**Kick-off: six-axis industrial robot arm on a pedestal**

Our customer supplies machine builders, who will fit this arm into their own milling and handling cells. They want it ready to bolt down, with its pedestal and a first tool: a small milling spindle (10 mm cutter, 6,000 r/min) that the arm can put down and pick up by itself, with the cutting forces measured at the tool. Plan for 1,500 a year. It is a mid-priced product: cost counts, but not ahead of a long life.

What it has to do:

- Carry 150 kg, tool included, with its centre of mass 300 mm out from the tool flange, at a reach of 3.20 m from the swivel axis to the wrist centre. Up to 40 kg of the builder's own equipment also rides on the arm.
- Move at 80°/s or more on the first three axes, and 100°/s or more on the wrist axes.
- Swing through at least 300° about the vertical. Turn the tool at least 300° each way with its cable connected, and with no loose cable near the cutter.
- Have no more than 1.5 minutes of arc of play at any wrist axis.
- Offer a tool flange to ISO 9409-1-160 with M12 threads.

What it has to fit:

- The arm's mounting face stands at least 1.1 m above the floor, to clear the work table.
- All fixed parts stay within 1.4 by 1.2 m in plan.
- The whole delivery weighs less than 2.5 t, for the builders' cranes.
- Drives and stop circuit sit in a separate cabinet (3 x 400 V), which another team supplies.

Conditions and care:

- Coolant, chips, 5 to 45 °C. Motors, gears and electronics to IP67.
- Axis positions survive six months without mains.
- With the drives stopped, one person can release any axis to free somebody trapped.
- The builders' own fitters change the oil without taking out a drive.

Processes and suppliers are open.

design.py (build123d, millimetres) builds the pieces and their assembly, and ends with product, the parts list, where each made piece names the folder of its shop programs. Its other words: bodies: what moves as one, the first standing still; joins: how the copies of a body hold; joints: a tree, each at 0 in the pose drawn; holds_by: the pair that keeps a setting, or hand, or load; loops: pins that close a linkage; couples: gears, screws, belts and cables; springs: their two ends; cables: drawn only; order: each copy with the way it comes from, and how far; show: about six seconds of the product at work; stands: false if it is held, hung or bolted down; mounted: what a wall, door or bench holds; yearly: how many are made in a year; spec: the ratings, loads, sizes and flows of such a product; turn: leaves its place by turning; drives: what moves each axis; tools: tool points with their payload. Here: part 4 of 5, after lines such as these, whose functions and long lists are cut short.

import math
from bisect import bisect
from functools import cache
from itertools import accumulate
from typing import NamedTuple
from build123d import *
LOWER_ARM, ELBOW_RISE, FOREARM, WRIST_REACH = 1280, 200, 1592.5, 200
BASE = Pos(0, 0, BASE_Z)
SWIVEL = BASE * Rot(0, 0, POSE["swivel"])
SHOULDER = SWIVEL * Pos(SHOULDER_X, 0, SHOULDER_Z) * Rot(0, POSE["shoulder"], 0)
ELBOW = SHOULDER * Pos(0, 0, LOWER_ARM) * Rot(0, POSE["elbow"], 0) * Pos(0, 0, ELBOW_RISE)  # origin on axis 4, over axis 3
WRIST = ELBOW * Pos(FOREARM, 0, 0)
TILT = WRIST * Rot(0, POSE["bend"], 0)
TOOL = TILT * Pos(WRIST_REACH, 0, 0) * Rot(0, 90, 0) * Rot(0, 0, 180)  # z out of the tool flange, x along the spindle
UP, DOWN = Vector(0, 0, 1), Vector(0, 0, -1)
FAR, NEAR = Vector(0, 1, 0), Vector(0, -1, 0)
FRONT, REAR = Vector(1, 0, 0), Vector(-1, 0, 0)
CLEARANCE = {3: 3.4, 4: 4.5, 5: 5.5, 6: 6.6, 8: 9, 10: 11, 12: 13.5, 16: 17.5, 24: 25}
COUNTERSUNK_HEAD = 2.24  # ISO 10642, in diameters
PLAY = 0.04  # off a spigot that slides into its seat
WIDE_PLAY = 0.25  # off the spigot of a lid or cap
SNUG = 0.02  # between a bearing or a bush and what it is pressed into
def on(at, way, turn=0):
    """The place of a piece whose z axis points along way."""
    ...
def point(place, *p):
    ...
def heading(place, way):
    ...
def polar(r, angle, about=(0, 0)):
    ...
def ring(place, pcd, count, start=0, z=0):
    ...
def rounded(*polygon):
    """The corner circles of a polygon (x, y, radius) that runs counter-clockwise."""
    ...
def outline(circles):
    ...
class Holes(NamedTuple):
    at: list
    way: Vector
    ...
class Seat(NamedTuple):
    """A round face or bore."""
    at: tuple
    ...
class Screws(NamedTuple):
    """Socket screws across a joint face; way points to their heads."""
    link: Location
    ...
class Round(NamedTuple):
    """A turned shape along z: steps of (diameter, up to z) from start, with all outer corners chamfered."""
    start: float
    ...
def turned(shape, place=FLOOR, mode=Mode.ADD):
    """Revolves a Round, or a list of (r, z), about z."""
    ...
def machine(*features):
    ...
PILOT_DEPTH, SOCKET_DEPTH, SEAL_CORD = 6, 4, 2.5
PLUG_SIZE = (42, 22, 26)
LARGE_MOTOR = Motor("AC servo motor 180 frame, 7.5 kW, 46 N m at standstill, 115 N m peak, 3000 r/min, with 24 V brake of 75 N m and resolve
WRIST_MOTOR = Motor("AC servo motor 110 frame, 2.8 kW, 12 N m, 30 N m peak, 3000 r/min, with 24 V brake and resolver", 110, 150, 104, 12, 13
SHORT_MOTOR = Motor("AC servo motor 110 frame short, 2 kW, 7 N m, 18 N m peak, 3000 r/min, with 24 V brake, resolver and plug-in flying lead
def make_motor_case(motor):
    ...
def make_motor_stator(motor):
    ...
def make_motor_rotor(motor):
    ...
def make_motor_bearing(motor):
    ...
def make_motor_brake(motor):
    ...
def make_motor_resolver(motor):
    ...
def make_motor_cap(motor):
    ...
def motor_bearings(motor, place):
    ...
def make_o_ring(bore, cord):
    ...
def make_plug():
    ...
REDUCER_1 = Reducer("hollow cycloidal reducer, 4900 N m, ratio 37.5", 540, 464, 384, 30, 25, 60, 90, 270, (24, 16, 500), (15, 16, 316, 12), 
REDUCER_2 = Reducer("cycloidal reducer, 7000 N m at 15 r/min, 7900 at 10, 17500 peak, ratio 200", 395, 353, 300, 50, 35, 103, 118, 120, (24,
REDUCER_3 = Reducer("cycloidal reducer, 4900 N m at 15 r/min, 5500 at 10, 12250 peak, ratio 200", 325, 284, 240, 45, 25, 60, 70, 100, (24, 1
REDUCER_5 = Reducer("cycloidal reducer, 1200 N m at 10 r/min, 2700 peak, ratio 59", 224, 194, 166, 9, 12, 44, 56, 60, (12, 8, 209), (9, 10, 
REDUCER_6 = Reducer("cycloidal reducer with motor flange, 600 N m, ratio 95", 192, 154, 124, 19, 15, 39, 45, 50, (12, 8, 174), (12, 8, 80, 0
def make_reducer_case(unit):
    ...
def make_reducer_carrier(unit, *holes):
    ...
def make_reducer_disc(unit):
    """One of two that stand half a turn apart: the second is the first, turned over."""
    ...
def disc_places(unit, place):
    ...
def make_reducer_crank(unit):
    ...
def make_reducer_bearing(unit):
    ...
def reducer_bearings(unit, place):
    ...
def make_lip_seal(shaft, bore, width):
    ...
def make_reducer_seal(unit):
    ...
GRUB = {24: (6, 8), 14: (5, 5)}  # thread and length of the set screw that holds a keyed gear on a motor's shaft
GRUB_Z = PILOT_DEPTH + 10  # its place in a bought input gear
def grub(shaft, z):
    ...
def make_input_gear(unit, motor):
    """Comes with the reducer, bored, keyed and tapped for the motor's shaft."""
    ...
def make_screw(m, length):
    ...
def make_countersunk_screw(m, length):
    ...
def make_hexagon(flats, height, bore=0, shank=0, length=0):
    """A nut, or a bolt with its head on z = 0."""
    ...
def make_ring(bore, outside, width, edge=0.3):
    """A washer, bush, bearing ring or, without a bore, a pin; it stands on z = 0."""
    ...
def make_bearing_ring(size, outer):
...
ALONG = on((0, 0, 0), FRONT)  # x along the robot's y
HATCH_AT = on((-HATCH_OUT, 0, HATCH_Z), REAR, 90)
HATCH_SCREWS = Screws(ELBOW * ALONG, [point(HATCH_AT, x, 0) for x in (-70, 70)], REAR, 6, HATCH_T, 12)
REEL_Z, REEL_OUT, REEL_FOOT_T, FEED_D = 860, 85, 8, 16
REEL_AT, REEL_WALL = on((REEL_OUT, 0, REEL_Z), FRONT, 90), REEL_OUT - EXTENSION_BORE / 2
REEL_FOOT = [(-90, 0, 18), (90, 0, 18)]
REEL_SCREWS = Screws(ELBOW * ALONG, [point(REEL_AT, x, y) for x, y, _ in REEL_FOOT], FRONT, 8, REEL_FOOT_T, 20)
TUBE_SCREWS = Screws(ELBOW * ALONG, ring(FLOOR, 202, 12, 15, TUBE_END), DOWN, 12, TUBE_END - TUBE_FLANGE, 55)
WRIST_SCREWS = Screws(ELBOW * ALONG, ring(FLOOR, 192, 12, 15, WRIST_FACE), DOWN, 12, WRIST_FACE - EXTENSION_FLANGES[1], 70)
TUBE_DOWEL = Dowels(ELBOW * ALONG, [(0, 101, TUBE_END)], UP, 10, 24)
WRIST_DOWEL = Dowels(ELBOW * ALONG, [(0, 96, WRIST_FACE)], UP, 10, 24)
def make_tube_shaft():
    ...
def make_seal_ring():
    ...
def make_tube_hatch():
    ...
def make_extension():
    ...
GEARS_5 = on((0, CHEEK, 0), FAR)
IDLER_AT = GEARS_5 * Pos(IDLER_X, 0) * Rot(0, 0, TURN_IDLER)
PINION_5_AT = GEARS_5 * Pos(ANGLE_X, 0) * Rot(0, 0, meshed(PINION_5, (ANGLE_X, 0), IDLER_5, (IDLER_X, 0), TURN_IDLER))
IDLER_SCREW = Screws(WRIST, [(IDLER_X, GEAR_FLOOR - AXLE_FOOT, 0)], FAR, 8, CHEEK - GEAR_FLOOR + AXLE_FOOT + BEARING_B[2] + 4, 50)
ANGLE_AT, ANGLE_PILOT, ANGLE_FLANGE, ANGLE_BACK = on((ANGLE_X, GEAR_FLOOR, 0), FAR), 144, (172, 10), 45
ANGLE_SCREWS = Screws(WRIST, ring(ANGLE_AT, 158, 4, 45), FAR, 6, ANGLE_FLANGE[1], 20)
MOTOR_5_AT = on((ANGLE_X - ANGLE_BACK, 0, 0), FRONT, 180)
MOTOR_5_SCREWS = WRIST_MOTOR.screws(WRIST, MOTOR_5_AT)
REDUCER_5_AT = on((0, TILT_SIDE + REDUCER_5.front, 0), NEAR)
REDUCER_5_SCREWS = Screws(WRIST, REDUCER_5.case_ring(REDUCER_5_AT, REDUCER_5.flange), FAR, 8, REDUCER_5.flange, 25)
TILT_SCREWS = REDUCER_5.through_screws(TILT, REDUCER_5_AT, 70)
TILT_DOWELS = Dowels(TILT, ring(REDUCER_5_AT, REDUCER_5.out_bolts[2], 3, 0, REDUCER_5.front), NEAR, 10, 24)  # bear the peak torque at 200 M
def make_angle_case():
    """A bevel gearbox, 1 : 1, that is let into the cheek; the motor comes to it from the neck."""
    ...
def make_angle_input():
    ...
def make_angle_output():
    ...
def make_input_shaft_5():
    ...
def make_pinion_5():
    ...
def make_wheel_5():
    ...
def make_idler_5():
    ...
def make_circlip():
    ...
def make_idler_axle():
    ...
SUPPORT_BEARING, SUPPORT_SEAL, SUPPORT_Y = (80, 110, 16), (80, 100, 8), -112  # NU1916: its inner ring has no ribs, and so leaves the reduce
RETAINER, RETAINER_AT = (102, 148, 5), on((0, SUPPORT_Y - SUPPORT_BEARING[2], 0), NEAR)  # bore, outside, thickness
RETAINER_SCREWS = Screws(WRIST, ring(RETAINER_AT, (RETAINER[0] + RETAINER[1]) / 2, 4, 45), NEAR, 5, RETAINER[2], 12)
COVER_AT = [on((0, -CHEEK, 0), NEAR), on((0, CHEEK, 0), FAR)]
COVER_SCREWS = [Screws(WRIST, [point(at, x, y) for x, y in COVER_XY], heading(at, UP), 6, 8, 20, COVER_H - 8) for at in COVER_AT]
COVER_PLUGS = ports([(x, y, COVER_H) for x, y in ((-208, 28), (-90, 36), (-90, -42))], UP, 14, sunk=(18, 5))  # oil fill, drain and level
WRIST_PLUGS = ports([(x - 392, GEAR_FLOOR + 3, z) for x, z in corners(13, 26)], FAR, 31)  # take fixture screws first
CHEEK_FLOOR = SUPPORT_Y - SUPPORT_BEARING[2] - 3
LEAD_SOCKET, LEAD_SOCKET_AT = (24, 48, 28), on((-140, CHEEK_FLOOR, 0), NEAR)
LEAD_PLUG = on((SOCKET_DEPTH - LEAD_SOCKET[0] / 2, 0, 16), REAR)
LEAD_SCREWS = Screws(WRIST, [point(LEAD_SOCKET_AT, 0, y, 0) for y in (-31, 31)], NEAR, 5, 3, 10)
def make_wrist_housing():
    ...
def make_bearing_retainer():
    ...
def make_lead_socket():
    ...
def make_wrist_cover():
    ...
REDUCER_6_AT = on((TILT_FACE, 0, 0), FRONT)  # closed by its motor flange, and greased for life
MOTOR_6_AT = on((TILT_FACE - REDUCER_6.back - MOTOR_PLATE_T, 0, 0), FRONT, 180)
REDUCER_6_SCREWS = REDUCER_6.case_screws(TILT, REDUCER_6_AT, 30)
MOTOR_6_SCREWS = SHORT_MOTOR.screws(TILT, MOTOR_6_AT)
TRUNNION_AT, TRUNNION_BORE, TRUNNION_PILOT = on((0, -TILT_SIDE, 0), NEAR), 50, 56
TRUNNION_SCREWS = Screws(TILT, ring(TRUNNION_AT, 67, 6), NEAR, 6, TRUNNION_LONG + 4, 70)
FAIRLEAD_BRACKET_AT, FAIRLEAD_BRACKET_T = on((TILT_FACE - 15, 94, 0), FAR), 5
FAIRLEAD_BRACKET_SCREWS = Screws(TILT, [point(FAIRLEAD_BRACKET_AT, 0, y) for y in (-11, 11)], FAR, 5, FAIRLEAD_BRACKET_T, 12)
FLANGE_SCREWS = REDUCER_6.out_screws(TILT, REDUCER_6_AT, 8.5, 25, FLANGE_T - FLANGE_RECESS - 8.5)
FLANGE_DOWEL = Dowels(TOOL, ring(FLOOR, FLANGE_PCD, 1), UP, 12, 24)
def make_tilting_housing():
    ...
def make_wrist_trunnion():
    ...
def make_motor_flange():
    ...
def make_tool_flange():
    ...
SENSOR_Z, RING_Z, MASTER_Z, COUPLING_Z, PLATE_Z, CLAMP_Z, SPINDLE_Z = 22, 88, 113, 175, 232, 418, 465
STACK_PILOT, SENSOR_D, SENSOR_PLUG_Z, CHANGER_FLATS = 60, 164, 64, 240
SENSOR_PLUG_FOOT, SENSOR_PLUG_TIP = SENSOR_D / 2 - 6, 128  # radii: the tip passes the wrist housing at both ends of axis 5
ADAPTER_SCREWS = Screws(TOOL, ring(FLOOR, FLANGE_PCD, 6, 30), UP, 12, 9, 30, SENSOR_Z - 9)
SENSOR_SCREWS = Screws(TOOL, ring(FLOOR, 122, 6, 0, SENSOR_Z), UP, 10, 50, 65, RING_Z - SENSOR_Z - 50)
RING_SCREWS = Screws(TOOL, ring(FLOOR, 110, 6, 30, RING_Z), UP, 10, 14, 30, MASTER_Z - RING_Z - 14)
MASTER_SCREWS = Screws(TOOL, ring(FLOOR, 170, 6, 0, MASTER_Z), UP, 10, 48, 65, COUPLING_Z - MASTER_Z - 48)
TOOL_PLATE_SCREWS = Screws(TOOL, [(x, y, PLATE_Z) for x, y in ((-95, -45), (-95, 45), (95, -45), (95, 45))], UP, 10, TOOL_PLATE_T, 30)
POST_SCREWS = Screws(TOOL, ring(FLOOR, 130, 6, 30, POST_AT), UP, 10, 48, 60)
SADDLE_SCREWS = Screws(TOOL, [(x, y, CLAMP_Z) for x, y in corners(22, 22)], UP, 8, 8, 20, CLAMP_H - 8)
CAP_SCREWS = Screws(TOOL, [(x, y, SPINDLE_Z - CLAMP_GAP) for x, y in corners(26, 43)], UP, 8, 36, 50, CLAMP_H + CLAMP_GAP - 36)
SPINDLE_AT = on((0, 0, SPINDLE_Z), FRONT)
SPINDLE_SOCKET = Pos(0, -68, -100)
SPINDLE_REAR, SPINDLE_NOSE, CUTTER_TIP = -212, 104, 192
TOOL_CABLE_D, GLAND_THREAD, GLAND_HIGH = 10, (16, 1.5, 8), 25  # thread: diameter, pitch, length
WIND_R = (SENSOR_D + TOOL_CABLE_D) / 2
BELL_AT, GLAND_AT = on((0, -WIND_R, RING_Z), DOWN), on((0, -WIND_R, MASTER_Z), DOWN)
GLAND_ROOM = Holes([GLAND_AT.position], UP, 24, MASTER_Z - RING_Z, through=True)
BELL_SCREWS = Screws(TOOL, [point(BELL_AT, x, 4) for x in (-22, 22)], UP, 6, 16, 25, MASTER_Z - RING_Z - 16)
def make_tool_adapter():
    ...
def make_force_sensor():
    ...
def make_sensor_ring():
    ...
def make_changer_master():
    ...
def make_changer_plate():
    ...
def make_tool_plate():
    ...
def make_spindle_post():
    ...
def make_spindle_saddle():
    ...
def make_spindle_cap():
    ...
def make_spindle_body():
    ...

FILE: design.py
def make_spindle_shaft():
    with BuildPart() as shaft:  # with its shrink-fit chuck
        turned(Round(-178, [(24, SPINDLE_NOSE - 5), (32, SPINDLE_NOSE + 16)], [(0, SPINDLE_NOSE - 14), (10 - SNUG, SPINDLE_NOSE + 16)], 1))
    return shaft.part


def make_end_mill():
    with BuildPart() as cutter:
        turned(Round(SPINDLE_NOSE - 14, [(10, CUTTER_TIP)], edge=0.3))
        with BuildSketch(Plane.XY.offset(CUTTER_TIP)), PolarLocations(5, 4):
            Circle(2.2)
        extrude(amount=-26, mode=Mode.SUBTRACT)
    return cutter.part


# ------------------------------------------------------------------ the tool cable's dress pack, on the far side
# A spring reel on the forearm keeps the cable taut. A fairlead on the tilting housing leads it square onto the force sensor's waist,
# and a bell on the tool lays it over to either side, so that axis 6 winds it up for a whole turn each way.
class Flare(NamedTuple):
    """A rounded mouth that bends the cable's middle to r; it opens from the throat at z, toward -z if its length is negative."""
    z: float
    r: float
    length: float

    @property
    def radius(self):
        return self.r - TOOL_CABLE_D / 2

    @property
    def centre(self):
        return THROAT / 2 + self.radius, self.z

    @property
    def arc(self):
        """Three points (r, z), from the throat to the mouth."""
        angle = math.degrees(math.asin(self.length / self.radius))
        return [polar(self.radius, 180 - share * angle, self.centre) for share in (0, 0.5, 1)]

    @property
    def mouth(self):
        return self.z + self.length

    def solids(self):
        with BuildSketch(Plane.XZ, mode=Mode.PRIVATE) as half:
            with BuildLine():
                ThreePointArc(*self.arc)
                Polyline(self.arc[-1], (0, self.mouth), (0, self.z), self.arc[0])
            make_face()
        return [Solid.revolve(half.sketch.face(), 360, Axis.Z)]


THROAT, WIND_Z = 13.5, SENSOR_Z + 8  # the cable winds between the tool adapter and the sensor's plug
BELL_FLARE = Flare(8, 35, 29.5)
BELL = Round(-3, [(GLAND_ROOM.d - WIDE_PLAY, 0), (68, BELL_FLARE.mouth)], [(20, 2), (THROAT, BELL_FLARE.mouth)])
BELL_HOLLOW = Seat((0, -WIND_R, BELL.start), DOWN, SENSOR_D + 2, BELL.end - BELL.start)  # round the sensor
# The bracket is a Z: its foot's origin lies between the screws, a strip passes between flange and cheek, and the eye stands outside the cheek.
FAIRLEAD_X, FAIRLEAD_RISE = WRIST_REACH + WIND_Z - FAIRLEAD_BRACKET_AT.position.X, 76
JOG_X, JOG_R, JOG_STRIP = FAIRLEAD_X - 11.5, 6, (-72, -44)  # the middle of the Z's web, its inner radii, the strip's edges
FAIRLEAD_FOOT = [(34, JOG_STRIP[1], 8), (12, -22, 8), (12, 20, 4), (-12, 20, 4), (-12, -44, 8), (16, JOG_STRIP[0], 8)]
FAIRLEAD_EYE = [(FAIRLEAD_X + x, y, r) for x, y, r in ((44, JOG_STRIP[0], 20), (44, 32, 20), (-44, 32, 20), (-44, -32, 20), (10, -32, 5), (10, JOG_STRIP[1], 5))]
FAIRLEAD_AT = FAIRLEAD_BRACKET_AT * Pos(FAIRLEAD_X, 0, FAIRLEAD_RISE + FAIRLEAD_BRACKET_T)
FAIRLEAD_HOLE = Holes([FAIRLEAD_AT.position], FAR, 44, FAIRLEAD_BRACKET_T, through=True).within(FAIRLEAD_BRACKET_AT)
REEL_FLARE, TOOL_FLARE = (Flare(-FAIRLEAD_BRACKET_T, 50, length) for length in (45, -30))
FAIRLEAD = Round(TOOL_FLARE.mouth, [(FAIRLEAD_HOLE.d - 2 * WIDE_PLAY, 0), (108, REEL_FLARE.mouth)], [(THROAT, REEL_FLARE.mouth)], 1)
FAIRLEAD_SCREWS = Screws(TILT, ring(FAIRLEAD_AT, 68, 2), NEAR, 5, FAIRLEAD_BRACKET_T, 16)
FAIRLEAD_BRACKET_HOLES = [holes.within(FAIRLEAD_BRACKET_AT) for holes in
                          (FAIRLEAD_BRACKET_SCREWS.clear()._replace(countersink=COUNTERSUNK_HEAD * FAIRLEAD_BRACKET_SCREWS.m), FAIRLEAD_SCREWS.clear())]
DRUM_D, DRUM_W, DRUM_RIM, DRUM_AXLE = 100, 60, (140, 3), 20
DRUM_Z = FAIRLEAD_AT.position.Y + REEL_FLARE.z + REEL_FLARE.r - REEL_OUT - 40  # where the first turn lies, so that the last runs level to the fairlead
DRUM = Round(DRUM_Z - DRUM_RIM[1], [(DRUM_RIM[0], DRUM_Z), (DRUM_D, DRUM_Z + DRUM_W), (DRUM_RIM[0], DRUM_Z + DRUM_W + DRUM_RIM[1])], [(DRUM_AXLE + PLAY, DRUM_Z + DRUM_W + DRUM_RIM[1])], 1)
REEL_TURNS, REEL_PITCH, REEL_TERMINALS = 3.5, 10.5, 30


def make_reel_stand():
    with BuildPart() as stand:  # holds the spring and the slip ring; its hollow spigot guards the feed through the extension's wall
        extrude(outline(REEL_FOOT), REEL_FOOT_T, dir=UP)
        turned(Round(-REEL_WALL, [(FEED_D - WIDE_PLAY, 0), (80, DRUM.start - 0.2), (DRUM_AXLE, DRUM.end + 0.2), (DRUM_AXLE + 10, DRUM.end + 4)]))
        machine(Holes([(0, 0, -REEL_WALL)], DOWN, TOOL_CABLE_D + 2, REEL_WALL + REEL_TERMINALS), REEL_SCREWS.clear().within(REEL_AT))
    return stand.part


def make_reel_drum():
    with BuildPart() as drum:
        turned(DRUM)
    return drum.part


def make_fairlead_bracket():
    t, (y0, y1) = FAIRLEAD_BRACKET_T, JOG_STRIP
    x0, x1 = JOG_X - 2 * JOG_R, JOG_X + 2 * JOG_R
    with BuildPart() as bracket:
        with BuildSketch(Plane.XZ.offset(-y1)):
            with BuildLine():
                FilletPolyline((x0, t / 2), (JOG_X, t / 2), (JOG_X, FAIRLEAD_RISE + t / 2), (x1, FAIRLEAD_RISE + t / 2), radius=JOG_R + t / 2)
            trace(line_width=t)
        extrude(amount=y1 - y0, dir=NEAR)
        extrude(outline(rounded(*FAIRLEAD_FOOT, (x0, y0, 0), (x0, y1, 0))), t, dir=UP)
        extrude(Pos(0, 0, FAIRLEAD_RISE) * outline(rounded(*FAIRLEAD_EYE, (x1, y1, 0), (x1, y0, 0))), t, dir=UP)
        machine(FAIRLEAD_HOLE, FAIRLEAD_BRACKET_HOLES)
    return bracket.part


def make_fairlead():
    with BuildPart() as fairlead:
        turned(FAIRLEAD)
        machine(REEL_FLARE, TOOL_FLARE, FAIRLEAD_SCREWS.tapped().within(FAIRLEAD_AT))
    return fairlead.part


def make_cable_bell():
    with BuildPart() as bell:
        turned(BELL)
        machine(BELL_FLARE, BELL_HOLLOW, BELL_SCREWS.tapped().within(BELL_AT))
    return bell.part


def make_cable_gland():
    d, _, length = GLAND_THREAD
    with BuildPart() as gland:
        with BuildSketch():
            RegularPolygon(19 / 2, 6, major_radius=False)
        extrude(amount=3.5)
        turned([(0, -length), (d / 2, -length), (d / 2, 0), (7.6, 0), (7.6, 5.5), (10.6, 5.5), (10.6, 19), (7.6, GLAND_HIGH), (0, GLAND_HIGH)])
        Hole(TOOL_CABLE_D / 2)
    return gland.part


# ------------------------------------------------------------------ where the units and screws stand
LARGE_MOTORS = [SWIVEL * MOTOR_1_AT, SWIVEL * MOTOR_2_AT, ELBOW * MOTOR_3_AT]
LARGE_ROTORS = [SWIVEL * ROTOR_1_AT, *LARGE_MOTORS[1:]]
WRIST_MOTORS = [ELBOW * MOTOR_4_AT, WRIST * MOTOR_5_AT]
WRIST_ROTORS = [ELBOW * ROTOR_4_AT, WRIST_MOTORS[1]]
MOTOR_6 = TILT * MOTOR_6_AT
MOTORS = [(LARGE_MOTOR, at) for at in LARGE_MOTORS] + [(WRIST_MOTOR, at) for at in WRIST_MOTORS] + [(SHORT_MOTOR, MOTOR_6)]
CASE_1, CARRIER_1 = BASE * REDUCER_1_AT, SWIVEL * REDUCER_1_AT
CASE_2, CARRIER_2 = SWIVEL * REDUCER_2_AT, SHOULDER * REDUCER_2_OUT
CASE_3, CARRIER_3 = ELBOW * REDUCER_3_AT, SHOULDER * REDUCER_3_OUT
CASE_5, CARRIER_5 = WRIST * REDUCER_5_AT, TILT * REDUCER_5_AT
CASE_6 = CARRIER_6 = TILT * REDUCER_6_AT
BEARINGS_B = [ELBOW * SHAFT_B_AT * Pos(0, 0, z) for z in (-BEARING_B[2], CASE_DEPTH)]
BEARINGS_C = [ELBOW * SHAFT_C_AT * Pos(0, 0, z) for z in (-BEARING_C[2], CASE_DEPTH)]
INNER_RINGS_B, INNER_RINGS_C = ([front * Pos(0, 0, END_PLAY), rear] for front, rear in (BEARINGS_B, BEARINGS_C))
FRONT_TAPER_AT, REAR_TAPER_AT = ELBOW * on((FRONT_TAPER_X, 0, 0), REAR), ELBOW * on((CASE_FLOOR, 0, 0), FRONT)
SUPPORT_AT = WRIST * on((0, SUPPORT_Y, 0), NEAR)
GRUBS = [LARGE_ROTORS[0] * grub(24, LARGE_MOTOR.nose - PINION_1.z1 + PINION_1_BLANK.start / 2), *(at * grub(24, GRUB_Z) for at in LARGE_ROTORS[1:]),
         WRIST_ROTORS[0] * grub(14, WRIST_MOTOR.nose - PINION_4A.z1 + PINION_4A_BLANK.start / 2), *(at * grub(14, GRUB_Z) for at in (WRIST_ROTORS[1], MOTOR_6))]
CAP_GRUB_PLACES = [SHOULDER * on(h.at[0] - h.way * (HUBS[1][1] - CAP_R - CAP_GRUB[1]), h.way) for h in CAP_GRUBS]


def plug_places(link, *holes):
    return [link * on(Vector(p) - h.way * h.sunk[1], h.way) for h in holes for p in h.at]


OIL_PLUGS = {"ground": plug_places(BASE * DRAIN_PIPE_AT, PIPE_PORT), "frame": plug_places(SWIVEL, *FRAME_PLUGS), "balancer can": plug_places(BALANCER, CAN_CLAMPS, CAN_LID_CLAMPS),
             "elbow": plug_places(ELBOW, HOUSING_PLUGS, HUB_PLUGS, SIDE_PLUG), "forearm": [p for at in COVER_AT for p in plug_places(WRIST * at, COVER_PLUGS)] + plug_places(WRIST, WRIST_PLUGS)}
SPHERICAL_BEARINGS = [BALANCER * EYE_AT, *(SWIVEL * at * Pos(0, 0, OUTER_RING / 2) for at in CRADLE_AT)]
STRAPS = [*(SWIVEL * at for at in FRAME_STRAPS), *(SHOULDER * at for at in ARM_STRAPS), ELBOW * ELBOW_STRAP]
PLUGS = [*(motor.plug(at) for motor, at in MOTORS[:5]), WRIST * LEAD_SOCKET_AT * LEAD_PLUG, SHORT_MOTOR.plug(MOTOR_6)]

SCREWS = {  # by the body that carries them
    "ground": [REDUCER_1_SCREWS, SUMP_SCREWS, PAN_SCREWS, PANEL_SCREWS, *INLET_SCREWS, EARTH_SCREW, LID_SCREWS],
    "centre gear": [WHEEL_1_SCREWS],
    "frame": [FRAME_SCREWS, CABLE_TUBE_SCREWS, MOTOR_1_SCREWS, REDUCER_2_SCREWS, MOTOR_2_SCREWS, *CRADLE_SCREWS, BATTERY_SCREWS, BOARD_SCREWS, BOX_COVER_SCREWS, GUARD_SCREWS, *FRAME_STRAP_SCREWS],
    "balancer can": [GUIDE_SCREWS, CAN_LID_SCREWS],
    "lower arm": [SHOULDER_SCREWS, ELBOW_SCREWS, EYE_SCREW, DISH_SCREW, *BRACKET_SCREWS, *ARM_STRAP_SCREWS],
    "elbow": [REDUCER_3_SCREWS, MOTOR_3_SCREWS, MOTOR_4_SCREWS, PLATE_SCREWS, REAR_COVER_SCREWS, TAB_SCREWS, ELBOW_STRAP_SCREWS],
    "forearm": [WHEEL_4C_SCREWS, HATCH_SCREWS, TUBE_SCREWS, WRIST_SCREWS, ANGLE_SCREWS, MOTOR_5_SCREWS, REDUCER_5_SCREWS, IDLER_SCREW, LEAD_SCREWS, *COVER_SCREWS, REEL_SCREWS],
    "tilting housing": [TILT_SCREWS, TRUNNION_SCREWS, REDUCER_6_SCREWS, MOTOR_6_SCREWS, FAIRLEAD_SCREWS],
    "tool": [FLANGE_SCREWS, ADAPTER_SCREWS, SENSOR_SCREWS, RING_SCREWS, MASTER_SCREWS, TOOL_PLATE_SCREWS, POST_SCREWS, SADDLE_SCREWS, CAP_SCREWS, BELL_SCREWS]}
SCREW_SETS = [s for sets in SCREWS.values() for s in sets]


def screws(m, length):
    screw = make_screw(m, length)
    return [at * screw for s in SCREW_SETS if (s.m, s.length) == (m, length) for at in s.places()]


def copies(places, piece):
    return [at * piece for at in places]


def route(link, place, *points):
    return [(link, point(place, *p)) for p in points]


def bow(links, a, b, out, droop):
    """A free length between two straps that both point to the far side: it stands out that way, and droops toward the lower arm's front."""
    reach = heading(SHOULDER, FAR) * out
    sag = heading(SHOULDER, FRONT) * droop
    spots = [a + (b - a) * (3 - 2 * t) * t * t + reach * 4 * t * (1 - t) + sag * (4 * t * (1 - t)) ** 2 for t in (k / 9 for k in range(10))]
    return [(links[k > 4], p) for k, p in enumerate(spots)]


def in_strap(k, beyond):
    """The bundle's middle, so far from a strap toward the far side."""
    return point(STRAPS[k], 0, 0, STRAP_HIGH / 2) + heading(SHOULDER, FAR) * beyond


def strand(run, u, v):
    """One cable of a bundle, at (u, v) from its middle; the bundle doesn't twist."""
    ways = [(b[1] - a[1]).normalized() for a, b in zip(run, run[1:])]
    side = ways[0].cross(UP).normalized()
    offset, out = side * u + ways[0].cross(side) * v, []
    for (link, p), a, b in zip(run, ways[:1] + ways, ways + ways[-1:]):
        slide = -offset.dot(a + b) / a.dot(a + b)
        out.append((link, p + offset + a * slide))
        offset += (a + b) * slide
    return out


def cable(d, corners, finish="black rubber"):
    """Runs straight from corner to corner, and rounds each as widely as its neighbours allow."""
    ways = [(b[1] - a[1]).normalized() for a, b in zip(corners, corners[1:])]
    lengths = [(b[1] - a[1]).length for a, b in zip(corners, corners[1:])]
    halves = [0, *(math.tan(math.radians(a.get_angle(b) / 2)) + 0.02 for a, b in zip(ways, ways[1:])), 0]
    through = [(*corners[0], ways[0])]
    for k, (link, p) in enumerate(corners[1:-1], 1):
        a, b = ways[k - 1], ways[k]
        lead = min(LEAD * max(d, 10), *(0.97 * lengths[i] * halves[k] / (halves[i] + halves[i + 1]) for i in (k - 1, k)))
        middle = p + (b - a).normalized() * lead * math.tan(math.radians(a.get_angle(b) / 4)) if halves[k] > 0.03 else p
        through += [(link, p - a * lead, a), (link, middle, (a + b).normalized()), (link, p + b * lead, b)] if halves[k] > 0.03 else [(link, p, a)]
    through.append((*corners[-1], ways[-1]))
    kept = [row for row, after in zip(through, through[1:] + [None]) if not after or (after[1] - row[1]).length > 8 or row is through[0]]
    return laid(d, kept, finish)


def laid(d, rows, finish="black rubber"):
    return {"d": d, "finish": finish, "through": [[link, [round(c, 2) for c in p], [round(c, 4) for c in direction]] for link, p, direction in rows]}


LEAD = 3.6  # the longest way into a bend, in diameters
BUNDLE_X, LOOP_R, LOOP_Y, COVER_RUN_X = STRAP_PAD_X - STRAP_HIGH / 2, 198, -119, CASE_FACE - PLATE_T - REAR_COVER_CEILING / 2
# Between the frame's two straps the bundle lies still, taut round reducer 2 and under the way of the shoulder's damper: radius, angle, y
LANE = [*((LOOP_R, a, LOOP_Y) for a in range(196, 80, -19)), (212, 69, -116), (229, 58, -102), (243, 47, -72), (242, RIM_PAD_ANGLE, -25)]
(IN_X, IN_Z), (OUT_X, OUT_Z) = ARM_WINDOWS
# It moves only in two free bows, on the far side: 850 long at the shoulder, whose straps are 240 to 580 apart over the range, and 920 at the elbow, for 430 to 690.
TRUNK = [*route("ground", BASE, (-250, 0, 28), (-170, 0, 28), (0, 0, 28)),  # under the reducer, and up the cable tube
         *route("frame", SWIVEL, (0, 0, 400), (BUNDLE_X, 0, 530), (BUNDLE_X, 0, 660), (BUNDLE_X + 14, LOOP_Y, 688)),
         *route("frame", SWIVEL, *((x, y, z) for r, a, y in LANE for x, z in [polar(r, a, AXIS_2)])),
         *bow(("frame", "lower arm"), in_strap(1, 20), in_strap(2, 20), 360, 60),
         *route("lower arm", SHOULDER, (IN_X, ARM_MID, IN_Z), (OUT_X, ARM_MID, OUT_Z)),
         *bow(("lower arm", "elbow"), in_strap(3, 20), in_strap(4, 20), 180, 110),
         ("elbow", in_strap(4, -50)), *route("elbow", ELBOW, (-116, DUCT_XY[0], -DUCT_XY[1]), (COVER_RUN_X, DUCT_XY[0], -DUCT_XY[1]), (COVER_RUN_X, 0, 0)),
         *route("forearm", ELBOW, (0, 0, 0), (REEL_Z - 110, 0, 0))]
UNDER, DECK, ELBOW_END = 1, 4, -5  # corners of the trunk at which cables join or leave it
PLACES = {"power 1": (22, 0), "power 2": (-22, 0), "power 3": (0, 0),  # the nine that go up the arm make a bundle of 35
          **{name: polar(12.3, 45 + 90 * k) for k, name in enumerate(("power 4", "power 5", "power 6", "tool"))}, **{f"resolver {3 + k}": polar(11, 90 * k) for k in range(4)}}
STRANDS = {name: strand(TRUNK, *uv) for name, uv in PLACES.items()}
PLUG_LINKS = ["frame", "frame", "elbow", "elbow", "forearm", "forearm"]
SOCKETS = [(x, y) for y in (-36, 36) for x in (-42, 0, 42)]  # of the resolvers, on the measurement board
LEAD_Y = CHEEK_FLOOR - LEAD_PLUG.position.Z
LINK_SOCKET, BATTERY_SOCKET, BRAKE_SOCKET, SOCKET_HIGH = (-66, 0), (66, 0), (-57, -17), 9


def from_inlet(inlet, x, y):
    return route("ground", BASE * PANEL_AT * Pos(*inlet[:2]), (x, y, PANEL_T - 20), (x, y, -60))


def to_motor(axis, side):
    """From the trunk to the plug; side is 1 for the power cable and -1 for the resolver's."""
    link, plug, x = PLUG_LINKS[axis - 1], PLUGS[axis - 1], 9 * side
    from_above = route(link, plug, (x, 0, PLUG_SIZE[2] + 65), (x, 0, PLUG_SIZE[2]))
    past_motor_5 = lambda y, z: route("forearm", WRIST, (-690, y / 8, z / 8), (-560, y, z))
    if axis == 1:
        return route(link, SWIVEL, (-60, 22 + 8 * side, 500 - 12 * side), (-190, 36 + 8 * side, 545 - 12 * side)) + route(link, plug, (-130 - x, 0, 90 + x), (x, 0, 90 + x)) + from_above[1:]
    if axis == 2:
        return route(link, SWIVEL, (56, 52 + 9 * side, 590), (60, 130 + 9 * side, 730 - 9 * side)) + from_above
    if axis == 3:
        return route(link, plug, (x, -48, 18), (x, -PLUG_SIZE[1] / 2, 18))
    if axis == 4:
        return route(link, ELBOW, (-98, 200 - 6 * side, -108), (14 + 6 * side, 258 - 6 * side, -102)) + route(link, plug, (x, -84 - 6 * side, 22), (x, -PLUG_SIZE[1] / 2, 16))
    if axis == 5:
        return past_motor_5(-62, x) + route(link, WRIST, (MOTOR_5_AT.position.X + WRIST_MOTOR.socket_z - PLUG_SIZE[1] / 2, -62, x))
    return past_motor_5(-51, 4 * x) + route("forearm", WRIST, (-400, -51, 4 * x), (-290, LEAD_Y, -x)) + route(link, plug, (x, 0, PLUG_SIZE[2] + 40), (x, 0, PLUG_SIZE[2]))


def flying_lead():
    """A turn and a quarter, whose mean radius goes from 56 to 100 as the wrist bends through its range."""
    coil = [(x, LEAD_Y, z) for x, z in (polar(52, -45), *(polar(56 + 3.4 * k, -45 * k) for k in range(2, 12)))]
    start, end = point(SHORT_MOTOR.plug(MOTOR_6_AT), 0, 0, PLUG_SIZE[2]).Y, LEAD_SOCKET_AT.position.X + LEAD_SOCKET[0] / 2
    return cable(10, route("tilting housing", TILT, (0, start, 14), (0, LEAD_Y, 14)) + route("forearm", WRIST, *coil, (end + 30, LEAD_Y, -14), (end, LEAD_Y, -14)))


def over_flare(link, place, flare, *angles):
    """Along a flare's side toward +x, at these angles from its throat."""
    way = math.copysign(1, angles[-1] - angles[0])
    spots = [place * Pos(flare.r, 0, flare.z) * Rot(0, a, 0) * Pos(-flare.r, 0, 0) for a in angles]
    return [(link, at.position, heading(at, UP * way)) for at in spots]


def reeled_cable():
    """From the slip ring's turning side round the drum, and through fairlead and bell to the changer's master."""
    reel, fairlead, r = ELBOW * ALONG * REEL_AT, TILT * FAIRLEAD_AT, (DRUM_D + TOOL_CABLE_D) / 2
    x, y, _ = (reel.inverse() * fairlead).position
    leaves = math.degrees(math.atan2(y, x) - math.acos(r / math.hypot(x, y)))
    coil = [reel * Rot(0, 0, leaves + a - 360 * REEL_TURNS) * Pos(r, 0, DRUM_Z + REEL_PITCH * (0.5 + a / 360)) for a in range(0, round(360 * REEL_TURNS) + 1, 45)]
    x, y, _ = (fairlead.inverse() * coil[-1]).position
    return laid(TOOL_CABLE_D, [*(("forearm", at.position, heading(at, Vector(0, 2 * math.pi * r, REEL_PITCH).normalized())) for at in coil),
                               *over_flare("tilting housing", fairlead * Rot(0, 0, math.degrees(math.atan2(y, x))), REEL_FLARE, 90, 60, 30, 0),
                               *over_flare("tool", TOOL * BELL_AT * Rot(0, 0, 90), BELL_FLARE, 60, 30, 0), ("tool", (TOOL * GLAND_AT).position, heading(TOOL, UP))])


def through_box(k, slot):
    """Through one of the board box's inlets, from outside."""
    _, y, z = BOX_INLETS.at[k]
    dy, dz = polar(GROMMET_PITCH, 45 + 90 * slot)
    return route("frame", SWIVEL, (BOARD_BOX[0] - 50, y + dy, z + dz), (BOARD_BOX[0] + 40, y + dy, z + dz))


def to_socket(board, x, y, side=1):
    return route("frame", SWIVEL * board, (x, y, side * 46), (x, y, side * SOCKET_HIGH))


def power_cable(axis, x, y):
    trunk = STRANDS[f"power {axis}"][UNDER:DECK if axis < 3 else ELBOW_END if axis < 5 else None]
    return cable(14 if axis < 4 else 10, from_inlet(POWER_INLET, x, y) + trunk + to_motor(axis, 1))


def resolver_cable(axis):
    trunk = STRANDS[f"resolver {axis}"][DECK:ELBOW_END if axis < 5 else None] if axis > 2 else []
    return cable(7, (through_box(int(axis > 2), axis % 4) + to_socket(MEASURE_AT, *SOCKETS[axis - 1]))[::-1] + trunk + to_motor(axis, -1))


MODULE_X, MASTER_MID, TOOL_MID = CHANGER_FLATS / 2 + 12, (MASTER_Z + COUPLING_Z) / 2, (COUPLING_Z + PLATE_Z) / 2
# The drives, contactors and stop buttons are in the controller's cabinet, which is left out: its two cables end at the base.
# Rails: drives' outputs, 3 x 400 V: 26 A held and 60 A peak on axes 1 to 3, 7 A and 17 A on axes 4 to 6; spindle inverter, 3 x 230 V, 6 A; brake supply, 24 V, 5 A;
#   release supply, 24 V, 5 A, ahead of the stop contactors; logic, 24 V, 0.5 A, from which the measurement board makes 5 V; earth, 6 mm2. Each has its fuse in the cabinet.
#   Battery, 7.2 V, 2 mA on average (a year without mains): the board then wakes 100 times a second, excites the resolvers for 0.1 ms and counts their turns.
# Motors 1 to 3: drives 1 to 3, power inlet, power cables 1 to 3 (4 x 4 mm2). Motors 4 to 6: drives 4 to 6, power cables 4 to 6 (4 x 1.5 mm2). The fourth core earths the case.
# Brakes 1 to 6 (24 V, 0.8 A each) and the windings' thermistors: the cabinet's brake outputs and inputs, two more pairs in each power cable.
#   The brake cable takes the six brake lines and the release supply to the brake release board, which feeds a brake while its button and the enable button are both held: that of axis 1 steadily, the others in short pulses.
#   Without a cabinet, 24 V from outside on the release supply's two poles of the power inlet does the same.
# Resolvers 1 to 6: resolver cables 1 to 6, inputs 1 to 6 of the measurement board, which reports by the link cable and the signal inlet.
#   The two cables of axis 6 end in the wrist's near cheek, and the motor's flying lead goes on from there.
# Spindle, force sensor and the changer's lock motor: the tool cable to the changer's master, and a jumper to the first two.
#   It ends on each side of the reel's slip ring; the reel pays out for the whole ranges of axes 5 and 6 together.
# The stop buttons on cabinet and pendant open two contactors in the drives' supply and the brake supply, so that all brakes close; the release supply stays live.
CABLES = [
    *(power_cable(axis, x, y) for axis, (x, y) in enumerate(((36, -10), (-36, -10), (0, 12), (0, -14), (14, -2), (-14, -2)), 1)),
    *(resolver_cable(axis) for axis in range(1, 7)), flying_lead(),
    cable(7, from_inlet(SIGNAL_INLET, 0, 0) + STRANDS["resolver 5"][UNDER:DECK] + through_box(0, 0) + to_socket(MEASURE_AT, *LINK_SOCKET)),
    cable(7, from_inlet(POWER_INLET, -24, 12) + STRANDS["resolver 6"][UNDER:DECK] + through_box(0, 3) + to_socket(BRAKE_AT, *BRAKE_SOCKET, -1)),
    cable(5, from_inlet(POWER_INLET, 38, 14) + route("ground", BASE * PANEL_AT, (EARTH_STUD[0], EARTH_STUD[1] + 7, -60), (EARTH_STUD[0], EARTH_STUD[1] + 7, -1)), "green rubber"),
    cable(4, route("frame", SWIVEL * BATTERY_AT, (0, 0, 36), (0, 0, 60)) + to_socket(MEASURE_AT, *BATTERY_SOCKET), "red rubber"),
    cable(TOOL_CABLE_D, from_inlet(POWER_INLET, 20, 12) + STRANDS["tool"][UNDER:] + route("forearm", ELBOW, (REEL_Z, 0, 0), (REEL_Z, REEL_OUT + REEL_TERMINALS, 0))), reeled_cable(),
    cable(8, route("tool", TOOL, (-MODULE_X, -46, TOOL_MID), (-MODULE_X, -110, TOOL_MID), (-70, -90, SPINDLE_Z - 68), (-70, -11, SPINDLE_Z - 68))),
    cable(5, route("tool", TOOL, (MODULE_X, -46, MASTER_MID), (MODULE_X, -80, MASTER_MID), *((SENSOR_PLUG_TIP - 10, y, SENSOR_PLUG_Z) for y in (-60, -9))))]


if __name__ == "__main__":
    assembly = Compound(children=[
        *copies(FOOT_PLACES, make_foot()),  # Foot
        *copies(LEG_PLACES, make_leg()),  # Leg
        *copies(rail_places(LOW_RAIL, LOW_RAIL_Z, False), make_rail(LOW_RAIL, LONG_RAIL)),  # Low side rail
        *copies(rail_places(LOW_RAIL, LOW_RAIL_Z, True), make_rail(LOW_RAIL, CROSS_RAIL)),  # Low cross rail
        *copies(rail_places(TOP_RAIL, STAND_TOP - TOP_RAIL[1] / 2, False), make_rail(TOP_RAIL, LONG_RAIL)),  # Top side rail
        *copies(rail_places(TOP_RAIL, STAND_TOP - TOP_RAIL[1] / 2, True), make_rail(TOP_RAIL, CROSS_RAIL)),  # Top cross rail
        Pos(0, 0, STAND_TOP) * make_top_plate(),  # Top plate-1
        *copies([Pos(x, y, STAND_TOP + TOP_T) for x, y in BASE_BOLTS], make_guide_sleeve()),  # Guide sleeve
        *copies([BASE * Pos(x, y, FOOT_HIGH) for x, y in BASE_BOLTS], make_ring(25, 44, 4, 0)),  # Base washer
        *copies([BASE * Pos(x, y, FOOT_HIGH + 4) for x, y in BASE_BOLTS], make_hexagon(36, 15, shank=24, length=100)),  # Base bolt
        BASE * make_base(),  # Base-1
        BASE * SUMP_AT * make_sump_plate(),  # Sump plate-1
        BASE * SUMP_AT * Pos(0, 0, SUMP_T - SUMP_SEAL[2] - 0.5) * make_lip_seal(*SUMP_SEAL),  # Sump seal-1
        BASE * DRAIN_ELBOW_AT * make_drain_elbow(),  # Drain elbow-1
        BASE * DRAIN_PIPE_AT * make_drain_pipe(),  # Drain pipe-1
        BASE * make_base_pan(),  # Base pan-1
        BASE * PANEL_AT * make_connector_plate(),  # Connector plate-1
        BASE * PANEL_AT * Pos(*POWER_INLET[:2], PANEL_T) * make_inlet(POWER_INLET),  # Power inlet-1
        BASE * PANEL_AT * Pos(*SIGNAL_INLET[:2], PANEL_T) * make_inlet(SIGNAL_INLET),  # Signal inlet-1
        BASE * PANEL_AT * Pos(*EARTH_STUD, -1) * make_ring(5.3, 10, 1, 0),  # Earth lug-1
        BASE * Pos(0, 0, REAR_HIGH) * make_hood_lid(),  # Hood lid-1
        BASE * SKIRT_AT * make_hood_skirt(),  # Hood skirt-1

        CASE_1 * make_reducer_case(REDUCER_1),  # Reducer 1 case-1
        *copies(reducer_bearings(REDUCER_1, CASE_1), make_reducer_bearing(REDUCER_1)),  # Reducer 1 main bearing
        CASE_1 * Pos(0, 0, REDUCER_1.nose - 5) * make_reducer_seal(REDUCER_1),  # Reducer 1 seal-1
        CARRIER_1 * make_reducer_carrier(REDUCER_1, FRAME_SCREWS.clear().within(REDUCER_1_AT), FRAME_DOWEL.pressed().within(REDUCER_1_AT)),  # Reducer 1 carrier-1
        *copies(disc_places(REDUCER_1, CARRIER_1), make_reducer_disc(REDUCER_1)),  # Reducer 1 disc
        *copies(REDUCER_1.crank_places(CARRIER_1), make_reducer_crank(REDUCER_1)),  # Reducer 1 crankshaft
        CARRIER_1 * make_centre_sleeve(),  # Reducer 1 input-1
        SWIVEL * WHEEL_1_AT * make_wheel_1(),  # Wheel 1-1
        SWIVEL * PINION_1_AT * make_pinion_1(),  # Pinion 1-1
        SWIVEL * make_frame(),  # Frame-1
        SWIVEL * CABLE_TUBE_AT * make_cable_tube(),  # Cable tube-1
        SWIVEL * STOP_PIN_AT * make_stop_pin(),  # Stop pin-1
        SWIVEL * on((STOP_R + STOP_PIN.outside[0][0] / 2 + 16, 0, STOP_SET_SCREW.at[0][2]), FRONT) * make_set_screw(8, 16),  # Stop pin screw-1
        SWIVEL * CRADLE_AT[0] * make_near_cradle_arm(),  # Near cradle arm-1
        SWIVEL * CRADLE_AT[1] * make_far_cradle_arm(),  # Far cradle arm-1
        SWIVEL * BOX_RIM_AT * make_box_gasket(),  # Box gasket-1
        *copies([SWIVEL * on(p, FAR) for p in BOX_HOLES.at], make_ring(CLEARANCE[BOX_HOLES.m], LIMITER_D, BOX_GASKET_T, 0)),  # Compression limiter
        SWIVEL * BOX_COVER_AT * make_board_cover(),  # Board cover-1
        *copies([SWIVEL * BOX_COVER_AT * Pos(x, y, BOX_COVER_T) * Rot(180, 0, 0) for x, y in SPACER_XY], make_spacer()),  # Board spacer
        *copies([SWIVEL * BOX_COVER_AT * Pos(x, BRAKE_Y + y) for x, y in BUTTONS], make_release_button()),  # Release button
        *copies([SWIVEL * BOX_COVER_AT * Pos(x, BRAKE_Y + y, -BUTTON_GAP / 2) for x, y in BUTTONS], make_o_ring(BUTTON_HOLE, BUTTON_CORD)),  # Button O-ring
        SWIVEL * BOX_COVER_AT * make_button_guard(),  # Button guard-1
        SWIVEL * BOX_COVER_AT * Pos(0, LABEL_Y, BOX_COVER_T) * make_release_label(),  # Release label-1
        *copies([SWIVEL * on(p, REAR) for p in BOX_INLETS.at], make_box_grommet()),  # Box grommet
        SWIVEL * MEASURE_AT * make_measurement_board(),  # Measurement board-1
        SWIVEL * BRAKE_AT * make_brake_board(),  # Brake release board-1
        SWIVEL * BATTERY_AT * make_battery(),  # Battery-1

        *copies(LARGE_MOTORS, make_motor_case(LARGE_MOTOR)),  # Large motor case
        *copies(LARGE_MOTORS, make_motor_stator(LARGE_MOTOR)),  # Large motor stator
        *copies(LARGE_ROTORS, make_motor_rotor(LARGE_MOTOR)),  # Large motor rotor
        *copies([p for at in LARGE_MOTORS for p in motor_bearings(LARGE_MOTOR, at)], make_motor_bearing(LARGE_MOTOR)),  # Large motor bearing
        *copies(LARGE_MOTORS, make_motor_brake(LARGE_MOTOR)),  # Large motor brake
        *copies(LARGE_MOTORS, make_motor_resolver(LARGE_MOTOR)),  # Large motor resolver
        *copies(LARGE_MOTORS, make_motor_cap(LARGE_MOTOR)),  # Large motor cap
        *copies(WRIST_MOTORS, make_motor_case(WRIST_MOTOR)),  # Wrist motor case
        *copies(WRIST_MOTORS, make_motor_stator(WRIST_MOTOR)),  # Wrist motor stator
        *copies(WRIST_ROTORS, make_motor_rotor(WRIST_MOTOR)),  # Wrist motor rotor
        *copies([p for at in WRIST_MOTORS for p in motor_bearings(WRIST_MOTOR, at)], make_motor_bearing(WRIST_MOTOR)),  # Wrist motor bearing
        *copies(WRIST_MOTORS, make_motor_brake(WRIST_MOTOR)),  # Wrist motor brake
        *copies(WRIST_MOTORS, make_motor_resolver(WRIST_MOTOR)),  # Wrist motor resolver
        *copies(WRIST_MOTORS, make_motor_cap(WRIST_MOTOR)),  # Wrist motor cap
        MOTOR_6 * make_motor_case(SHORT_MOTOR),  # Short motor case-1
        MOTOR_6 * make_motor_stator(SHORT_MOTOR),  # Short motor stator-1
        MOTOR_6 * make_motor_rotor(SHORT_MOTOR),  # Short motor rotor-1
        *copies(motor_bearings(SHORT_MOTOR, MOTOR_6), make_motor_bearing(SHORT_MOTOR)),  # Short motor bearing

        MOTOR_6 * make_motor_brake(SHORT_MOTOR),  # Short motor brake-1
        MOTOR_6 * make_motor_resolver(SHORT_MOTOR),  # Short motor resolver-1
        MOTOR_6 * make_motor_cap(SHORT_MOTOR),  # Short motor cap-1
        *copies([at * Pos(0, 0, 2.9) for _, at in MOTORS[:3]], make_o_ring(LARGE_MOTOR.pilot - 1.6 * SEAL_CORD, SEAL_CORD)),  # Large O-ring
        *copies([at * Pos(0, 0, 2.9) for _, at in MOTORS[3:]], make_o_ring(WRIST_MOTOR.pilot - 1.6 * SEAL_CORD, SEAL_CORD)),  # Small O-ring
        *copies(PLUGS, make_plug()),  # Motor plug

        CASE_2 * make_reducer_case(REDUCER_2),  # Reducer 2 case-1
        *copies(reducer_bearings(REDUCER_2, CASE_2), make_reducer_bearing(REDUCER_2)),  # Reducer 2 main bearing
        CASE_2 * Pos(0, 0, REDUCER_2.nose - 5) * make_reducer_seal(REDUCER_2),  # Reducer 2 seal-1
        CARRIER_2 * make_reducer_carrier(REDUCER_2, SHOULDER_SCREWS.tapped().within(REDUCER_2_OUT), ARM_DOWELS[0].pressed().within(REDUCER_2_OUT)),  # Reducer 2 carrier-1
        *copies(disc_places(REDUCER_2, CARRIER_2), make_reducer_disc(REDUCER_2)),  # Reducer 2 disc
        *copies(REDUCER_2.crank_places(CARRIER_2), make_reducer_crank(REDUCER_2)),  # Reducer 2 crankshaft
        LARGE_ROTORS[1] * make_input_gear(REDUCER_2, LARGE_MOTOR),  # Reducer 2 input-1
        SHOULDER * make_lower_arm(),  # Lower arm-1
        SHOULDER * DISH_AT[0] * make_shoulder_dish(),  # Shoulder dish-1
        SHOULDER * DISH_AT[1] * make_elbow_cap(),  # Elbow cap-1
        SHOULDER * on(DAMPER_AT[0], FAR) * make_damper(DAMPER_H[0]),  # Shoulder damper-1
        SHOULDER * on(DAMPER_AT[1], FAR) * make_damper(DAMPER_H[1]),  # Elbow damper-1
        SHOULDER * BRACKET_AT[0] * make_bracket(0),  # Shoulder bracket-1
        SHOULDER * BRACKET_AT[1] * make_bracket(1),  # Elbow bracket-1
        *copies(STRAPS, make_harness_strap()),  # Harness strap
        SHOULDER * EYE_PIN_AT * make_eye_pin(),  # Eye pin-1
        SHOULDER * on((EAR[0], PIN_FACE, EAR[1]), FAR) * make_eye_washer(),  # Eye washer-1
        SHOULDER * on(EYE_SCREW.at[0], FAR) * make_hexagon(18, 10.8, bore=12),  # Eye nut-1

        BALANCER * make_balancer_can(),  # Balancer can-1
        BALANCER * make_balancer_lid(),  # Balancer lid-1
        BALANCER * make_rod_guide(),  # Rod guide-1
        *copies([BALANCER * Pos(0, 0, z) for z in (GUIDE.start, GUIDE.inside[1][1])], make_ring(*BUSH)),  # Bush
        BALANCER * Pos(0, 0, GUIDE_END - WIPER[2]) * make_lip_seal(*WIPER),  # Rod wiper-1
        *copies(plug_places(BALANCER, JACK_PORT), make_taper_plug(JACK_PORT.d)),  # Jack plug
        BALANCER * ROD_AT * make_piston_rod(),  # Piston rod-1
        BALANCER * ROD_AT * make_piston(),  # Piston-1
        BALANCER * ROD_AT * on((0, 0, PISTON.start), DOWN) * make_hexagon(36, 21.5, bore=24),  # Piston nut-1
        BALANCER * Pos(0, 0, SPRING_SEAT - SEAT_DROPS["Outer spring"]) * make_spring("Outer spring"),  # Outer spring-1
        BALANCER * Pos(0, 0, SPRING_SEAT - SEAT_DROPS["Middle spring"]) * make_spring("Middle spring"),  # Middle spring-1
        BALANCER * Pos(0, 0, SPRING_SEAT - SEAT_DROPS["Inner spring"]) * make_spring("Inner spring"),  # Inner spring-1
        BALANCER * EYE_AT * make_rod_eye(),  # Rod eye-1
        *copies(SPHERICAL_BEARINGS, make_spherical_ring(True)),  # Eye bearing outer
        *copies(SPHERICAL_BEARINGS, make_spherical_ring(False)),  # Eye bearing inner

        CASE_3 * make_reducer_case(REDUCER_3),  # Reducer 3 case-1
        *copies(reducer_bearings(REDUCER_3, CASE_3), make_reducer_bearing(REDUCER_3)),  # Reducer 3 main bearing
        CASE_3 * Pos(0, 0, REDUCER_3.nose - 5) * make_reducer_seal(REDUCER_3),  # Reducer 3 seal-1
        CARRIER_3 * make_reducer_carrier(REDUCER_3, ELBOW_SCREWS.tapped().within(REDUCER_3_OUT), ARM_DOWELS[1].pressed().within(REDUCER_3_OUT)),  # Reducer 3 carrier-1
        *copies(disc_places(REDUCER_3, CARRIER_3), make_reducer_disc(REDUCER_3)),  # Reducer 3 disc
        *copies(REDUCER_3.crank_places(CARRIER_3), make_reducer_crank(REDUCER_3)),  # Reducer 3 crankshaft
        LARGE_ROTORS[2] * make_input_gear(REDUCER_3, LARGE_MOTOR),  # Reducer 3 input-1
        ELBOW * make_elbow_housing(),  # Elbow housing-1
        ELBOW * PINION_4A_AT * make_pinion_4a(),  # Pinion 4a-1
        ELBOW * SHAFT_B_AT * make_wheel_4a(),  # Wheel 4a-1
        ELBOW * SHAFT_B_AT * make_pinion_shaft_4b(),  # Pinion shaft 4b-1
        ELBOW * SHAFT_B_AT * key_place(KEY_B) * make_key(*KEY_B[:2]),  # Key 4b-1
        ELBOW * SHAFT_C_AT * make_wheel_4b(),  # Wheel 4b-1
        ELBOW * SHAFT_C_AT * make_pinion_shaft_4c(),  # Pinion shaft 4c-1
        ELBOW * SHAFT_C_AT * key_place(KEY_C) * make_key(*KEY_C[:2]),  # Key 4c-1
        ELBOW * GEARS_4 * make_wheel_4c(),  # Wheel 4c-1
        ELBOW * GEARS_4 * make_ring(*SHIM, 0),  # Preload shim-1
        *copies(INNER_RINGS_B, make_bearing_ring(BEARING_B, False)),  # Bearing NJ202 inner
        *copies(BEARINGS_B, make_bearing_ring(BEARING_B, True)),  # Bearing NJ202 outer
        *copies(INNER_RINGS_C, make_bearing_ring(BEARING_C, False)),  # Bearing NJ204 inner
        *copies(BEARINGS_C, make_bearing_ring(BEARING_C, True)),  # Bearing NJ204 outer
        *copies(BUSH_PLACES[0], make_eccentric_bush(BEARING_B)),  # Eccentric bush 4b
        *copies(BUSH_PLACES[1], make_eccentric_bush(BEARING_C)),  # Eccentric bush 4c
        ELBOW * TAB_AT * make_harness_plate(),  # Harness plate-1
        ELBOW * PLATE_AT * make_gear_plate(),  # Gear plate-1
        ELBOW * PLATE_AT * Pos(0, 0, 1) * make_lip_seal(*SEAL_4_REAR),  # Sleeve seal-1
        ELBOW * REAR_COVER_AT * make_rear_cover(),  # Rear cover-1
        FRONT_TAPER_AT * make_taper_ring(FRONT_TAPER, False),  # Front bearing cone-1
        FRONT_TAPER_AT * make_taper_ring(FRONT_TAPER, True),  # Front bearing cup-1
        REAR_TAPER_AT * make_taper_ring(REAR_TAPER, False),  # Rear bearing cone-1
        REAR_TAPER_AT * make_taper_ring(REAR_TAPER, True),  # Rear bearing cup-1
        ELBOW * on((NOSE_X - SEAL_4_FRONT[2] - 2, 0, 0), FRONT) * make_lip_seal(*SEAL_4_FRONT),  # Tube seal-1
        ELBOW * ALONG * make_tube_shaft(),  # Tube shaft-1
        ELBOW * ALONG * make_seal_ring(),  # Seal ring-1
        ELBOW * ALONG * HATCH_AT * make_tube_hatch(),  # Tube hatch-1
        ELBOW * ALONG * make_extension(),  # Extension-1

        WRIST * make_wrist_housing(),  # Wrist housing-1
        *copies([WRIST * at for at in COVER_AT], make_wrist_cover()),  # Wrist cover
        WRIST * LEAD_SOCKET_AT * make_lead_socket(),  # Lead socket-1
        WRIST * ANGLE_AT * make_angle_case(),  # Angle gearbox case-1
        WRIST_ROTORS[1] * make_angle_input(),  # Angle gearbox input-1
        WRIST * PINION_5_AT * make_angle_output(),  # Angle gearbox output-1
        WRIST * PINION_5_AT * make_pinion_5(),  # Pinion 5-1
        WRIST * IDLER_AT * make_idler_5(),  # Idler 5-1
        WRIST * IDLER_AT * make_bearing_ring(BEARING_B, False),  # Bearing 6202 inner-1
        WRIST * IDLER_AT * make_bearing_ring(BEARING_B, True),  # Bearing 6202 outer-1
        WRIST * IDLER_AT * make_circlip(),  # Idler circlip-1
        WRIST * IDLER_AT * make_idler_axle(),  # Idler axle-1
        WRIST * IDLER_AT * Pos(0, 0, BEARING_B[2]) * make_ring(8.4, 21, 4, 0),  # Idler washer-1
        WRIST * GEARS_5 * make_wheel_5(),  # Wheel 5-1
        CASE_5 * make_reducer_case(REDUCER_5),  # Reducer 5 case-1
        *copies(reducer_bearings(REDUCER_5, CASE_5), make_reducer_bearing(REDUCER_5)),  # Reducer 5 main bearing
        CASE_5 * Pos(0, 0, REDUCER_5.nose - 5) * make_reducer_seal(REDUCER_5),  # Reducer 5 seal-1
        CARRIER_5 * make_reducer_carrier(REDUCER_5, TILT_SCREWS.clear().within(REDUCER_5_AT), TILT_DOWELS.pressed().within(REDUCER_5_AT)),  # Reducer 5 carrier-1
        *copies(disc_places(REDUCER_5, CARRIER_5), make_reducer_disc(REDUCER_5)),  # Reducer 5 disc
        *copies(REDUCER_5.crank_places(CARRIER_5), make_reducer_crank(REDUCER_5)),  # Reducer 5 crankshaft
        WRIST * GEARS_5 * make_input_shaft_5(),  # Reducer 5 input-1
        TILT * make_tilting_housing(),  # Tilting housing-1
        TILT * TRUNNION_AT * make_wrist_trunnion(),  # Wrist trunnion-1
        SUPPORT_AT * make_bearing_ring(SUPPORT_BEARING, False),  # Support bearing inner-1
        SUPPORT_AT * make_bearing_ring(SUPPORT_BEARING, True),  # Support bearing outer-1
        WRIST * RETAINER_AT * make_bearing_retainer(),  # Bearing retainer-1
        SUPPORT_AT * Pos(0, 0, -1) * Rot(180, 0, 0) * make_lip_seal(*SUPPORT_SEAL),  # Trunnion seal-1
        CASE_6 * make_reducer_case(REDUCER_6),  # Reducer 6 case-1
        MOTOR_6 * make_motor_flange(),  # Reducer 6 motor flange-1
        *copies(reducer_bearings(REDUCER_6, CASE_6), make_reducer_bearing(REDUCER_6)),  # Reducer 6 main bearing
        CASE_6 * Pos(0, 0, REDUCER_6.nose - 5) * make_reducer_seal(REDUCER_6),  # Reducer 6 seal-1
        CARRIER_6 * make_reducer_carrier(REDUCER_6, FLANGE_SCREWS.tapped().within(REDUCER_6_AT)),  # Reducer 6 carrier-1
        *copies(disc_places(REDUCER_6, CARRIER_6), make_reducer_disc(REDUCER_6)),  # Reducer 6 disc
        *copies(REDUCER_6.crank_places(CARRIER_6), make_reducer_crank(REDUCER_6)),  # Reducer 6 crankshaft
        MOTOR_6 * make_input_gear(REDUCER_6, SHORT_MOTOR),  # Reducer 6 input-1
        TOOL * make_tool_flange(),  # Tool flange-1

        TOOL * make_tool_adapter(),  # Tool adapter-1
        TOOL * make_force_sensor(),  # Force sensor-1
        TOOL * make_sensor_ring(),  # Sensor ring-1
        TOOL * make_changer_master(),  # Changer master-1
        TOOL * make_changer_plate(),  # Changer tool side-1
        TOOL * make_tool_plate(),  # Tool plate-1
        TOOL * make_spindle_post(),  # Spindle post-1
        TOOL * make_spindle_saddle(),  # Spindle saddle-1
        TOOL * make_spindle_cap(),  # Spindle cap-1
        TOOL * SPINDLE_AT * make_spindle_body(),  # Spindle body-1
        TOOL * SPINDLE_AT * make_spindle_shaft(),  # Spindle shaft-1
        TOOL * SPINDLE_AT * make_end_mill(),  # End mill-1
        TOOL * SPINDLE_AT * SPINDLE_SOCKET * make_ring(0, 22, 44, 2),  # Spindle plug-1

        ELBOW * ALONG * REEL_AT * make_reel_stand(),  # Cable reel stand-1
        ELBOW * ALONG * REEL_AT * make_reel_drum(),  # Cable reel drum-1
        TILT * FAIRLEAD_BRACKET_AT * make_fairlead_bracket(),  # Fairlead bracket-1
        *copies(FAIRLEAD_BRACKET_SCREWS.places() + RETAINER_SCREWS.places(), make_countersunk_screw(5, 12)),  # Countersunk screw M5x12
        TILT * FAIRLEAD_AT * make_fairlead(),  # Fairlead-1
        TOOL * BELL_AT * make_cable_bell(),  # Cable bell-1
        TOOL * GLAND_AT * make_cable_gland(),  # Cable gland-1

        *copies([at for places in OIL_PLUGS.values() for at in places], make_taper_plug(10)),  # Oil plug
        *copies(GRUBS[:3], make_set_screw(*GRUB[24])),  # Set screw M6x8
        *copies(GRUBS[3:], make_set_screw(*GRUB[14])),  # Set screw M5x5
        *copies(CAP_GRUB_PLACES, make_set_screw(*CAP_GRUB)),  # Set screw M6x12
        *copies(PLATE_DOWELS.places() + SUMP_DOWELS.places(), make_ring(0, 8, 20, 0.8)),  # Dowel 8x20
        *copies(TUBE_DOWEL.places() + WRIST_DOWEL.places() + TILT_DOWELS.places(), make_ring(0, 10, 24, 1)),  # Dowel 10x24
        *copies([at for d in (FRAME_DOWEL, *ARM_DOWELS, FLANGE_DOWEL, *CRADLE_DOWELS) for at in d.places()], make_ring(0, 12, 24, 1.2)),  # Dowel 12x24
        *screws(3, 6),  # Screw M3x6
        *screws(4, 8),  # Screw M4x8
        *screws(5, 6),  # Screw M5x6
        *screws(5, 10),  # Screw M5x10
        *screws(5, 16),  # Screw M5x16
        *screws(6, 12),  # Screw M6x12
        *screws(6, 16),  # Screw M6x16
        *screws(6, 20),  # Screw M6x20
        *screws(6, 25),  # Screw M6x25
        *screws(6, 40),  # Screw M6x40
        *screws(6, 70),  # Screw M6x70
        *screws(8, 16),  # Screw M8x16
        *screws(8, 20),  # Screw M8x20
        *screws(8, 25),  # Screw M8x25
        *screws(8, 30),  # Screw M8x30
        *screws(8, 50),  # Screw M8x50
        *screws(10, 30),  # Screw M10x30
        *screws(10, 35),  # Screw M10x35
        *screws(10, 60),  # Screw M10x60
        *screws(10, 65),  # Screw M10x65
        *screws(10, 70),  # Screw M10x70
        *screws(12, 30),  # Screw M12x30
        *screws(12, 35),  # Screw M12x35
        *screws(12, 45),  # Screw M12x45
        *screws(12, 50),  # Screw M12x50
        *screws(12, 55),  # Screw M12x55
        *screws(12, 70),  # Screw M12x70
        *screws(12, 80),  # Screw M12x80
        *screws(16, 50),  # Screw M16x50
        *screws(16, 55),  # Screw M16x55
        *screws(16, 130),  # Screw M16x130
    ])


# ------------------------------------------------------------------ the product
WHITE, STEEL, BLACK = "#f1f0ea paint", "steel", "black plastic"
IRON, MILD, GEAR_STEEL, C45, ALUMINIUM, ACETAL = "ductile iron", "mild steel S235", "case-hardening steel 16MnCr5", "steel C45", "aluminium 6061-T6", "acetal (POM)"
REEL = "spring cable reel, 1 m of travel at 25 to 35 N, with a slip ring of 12 ways, 400 V 10 A, IP67"
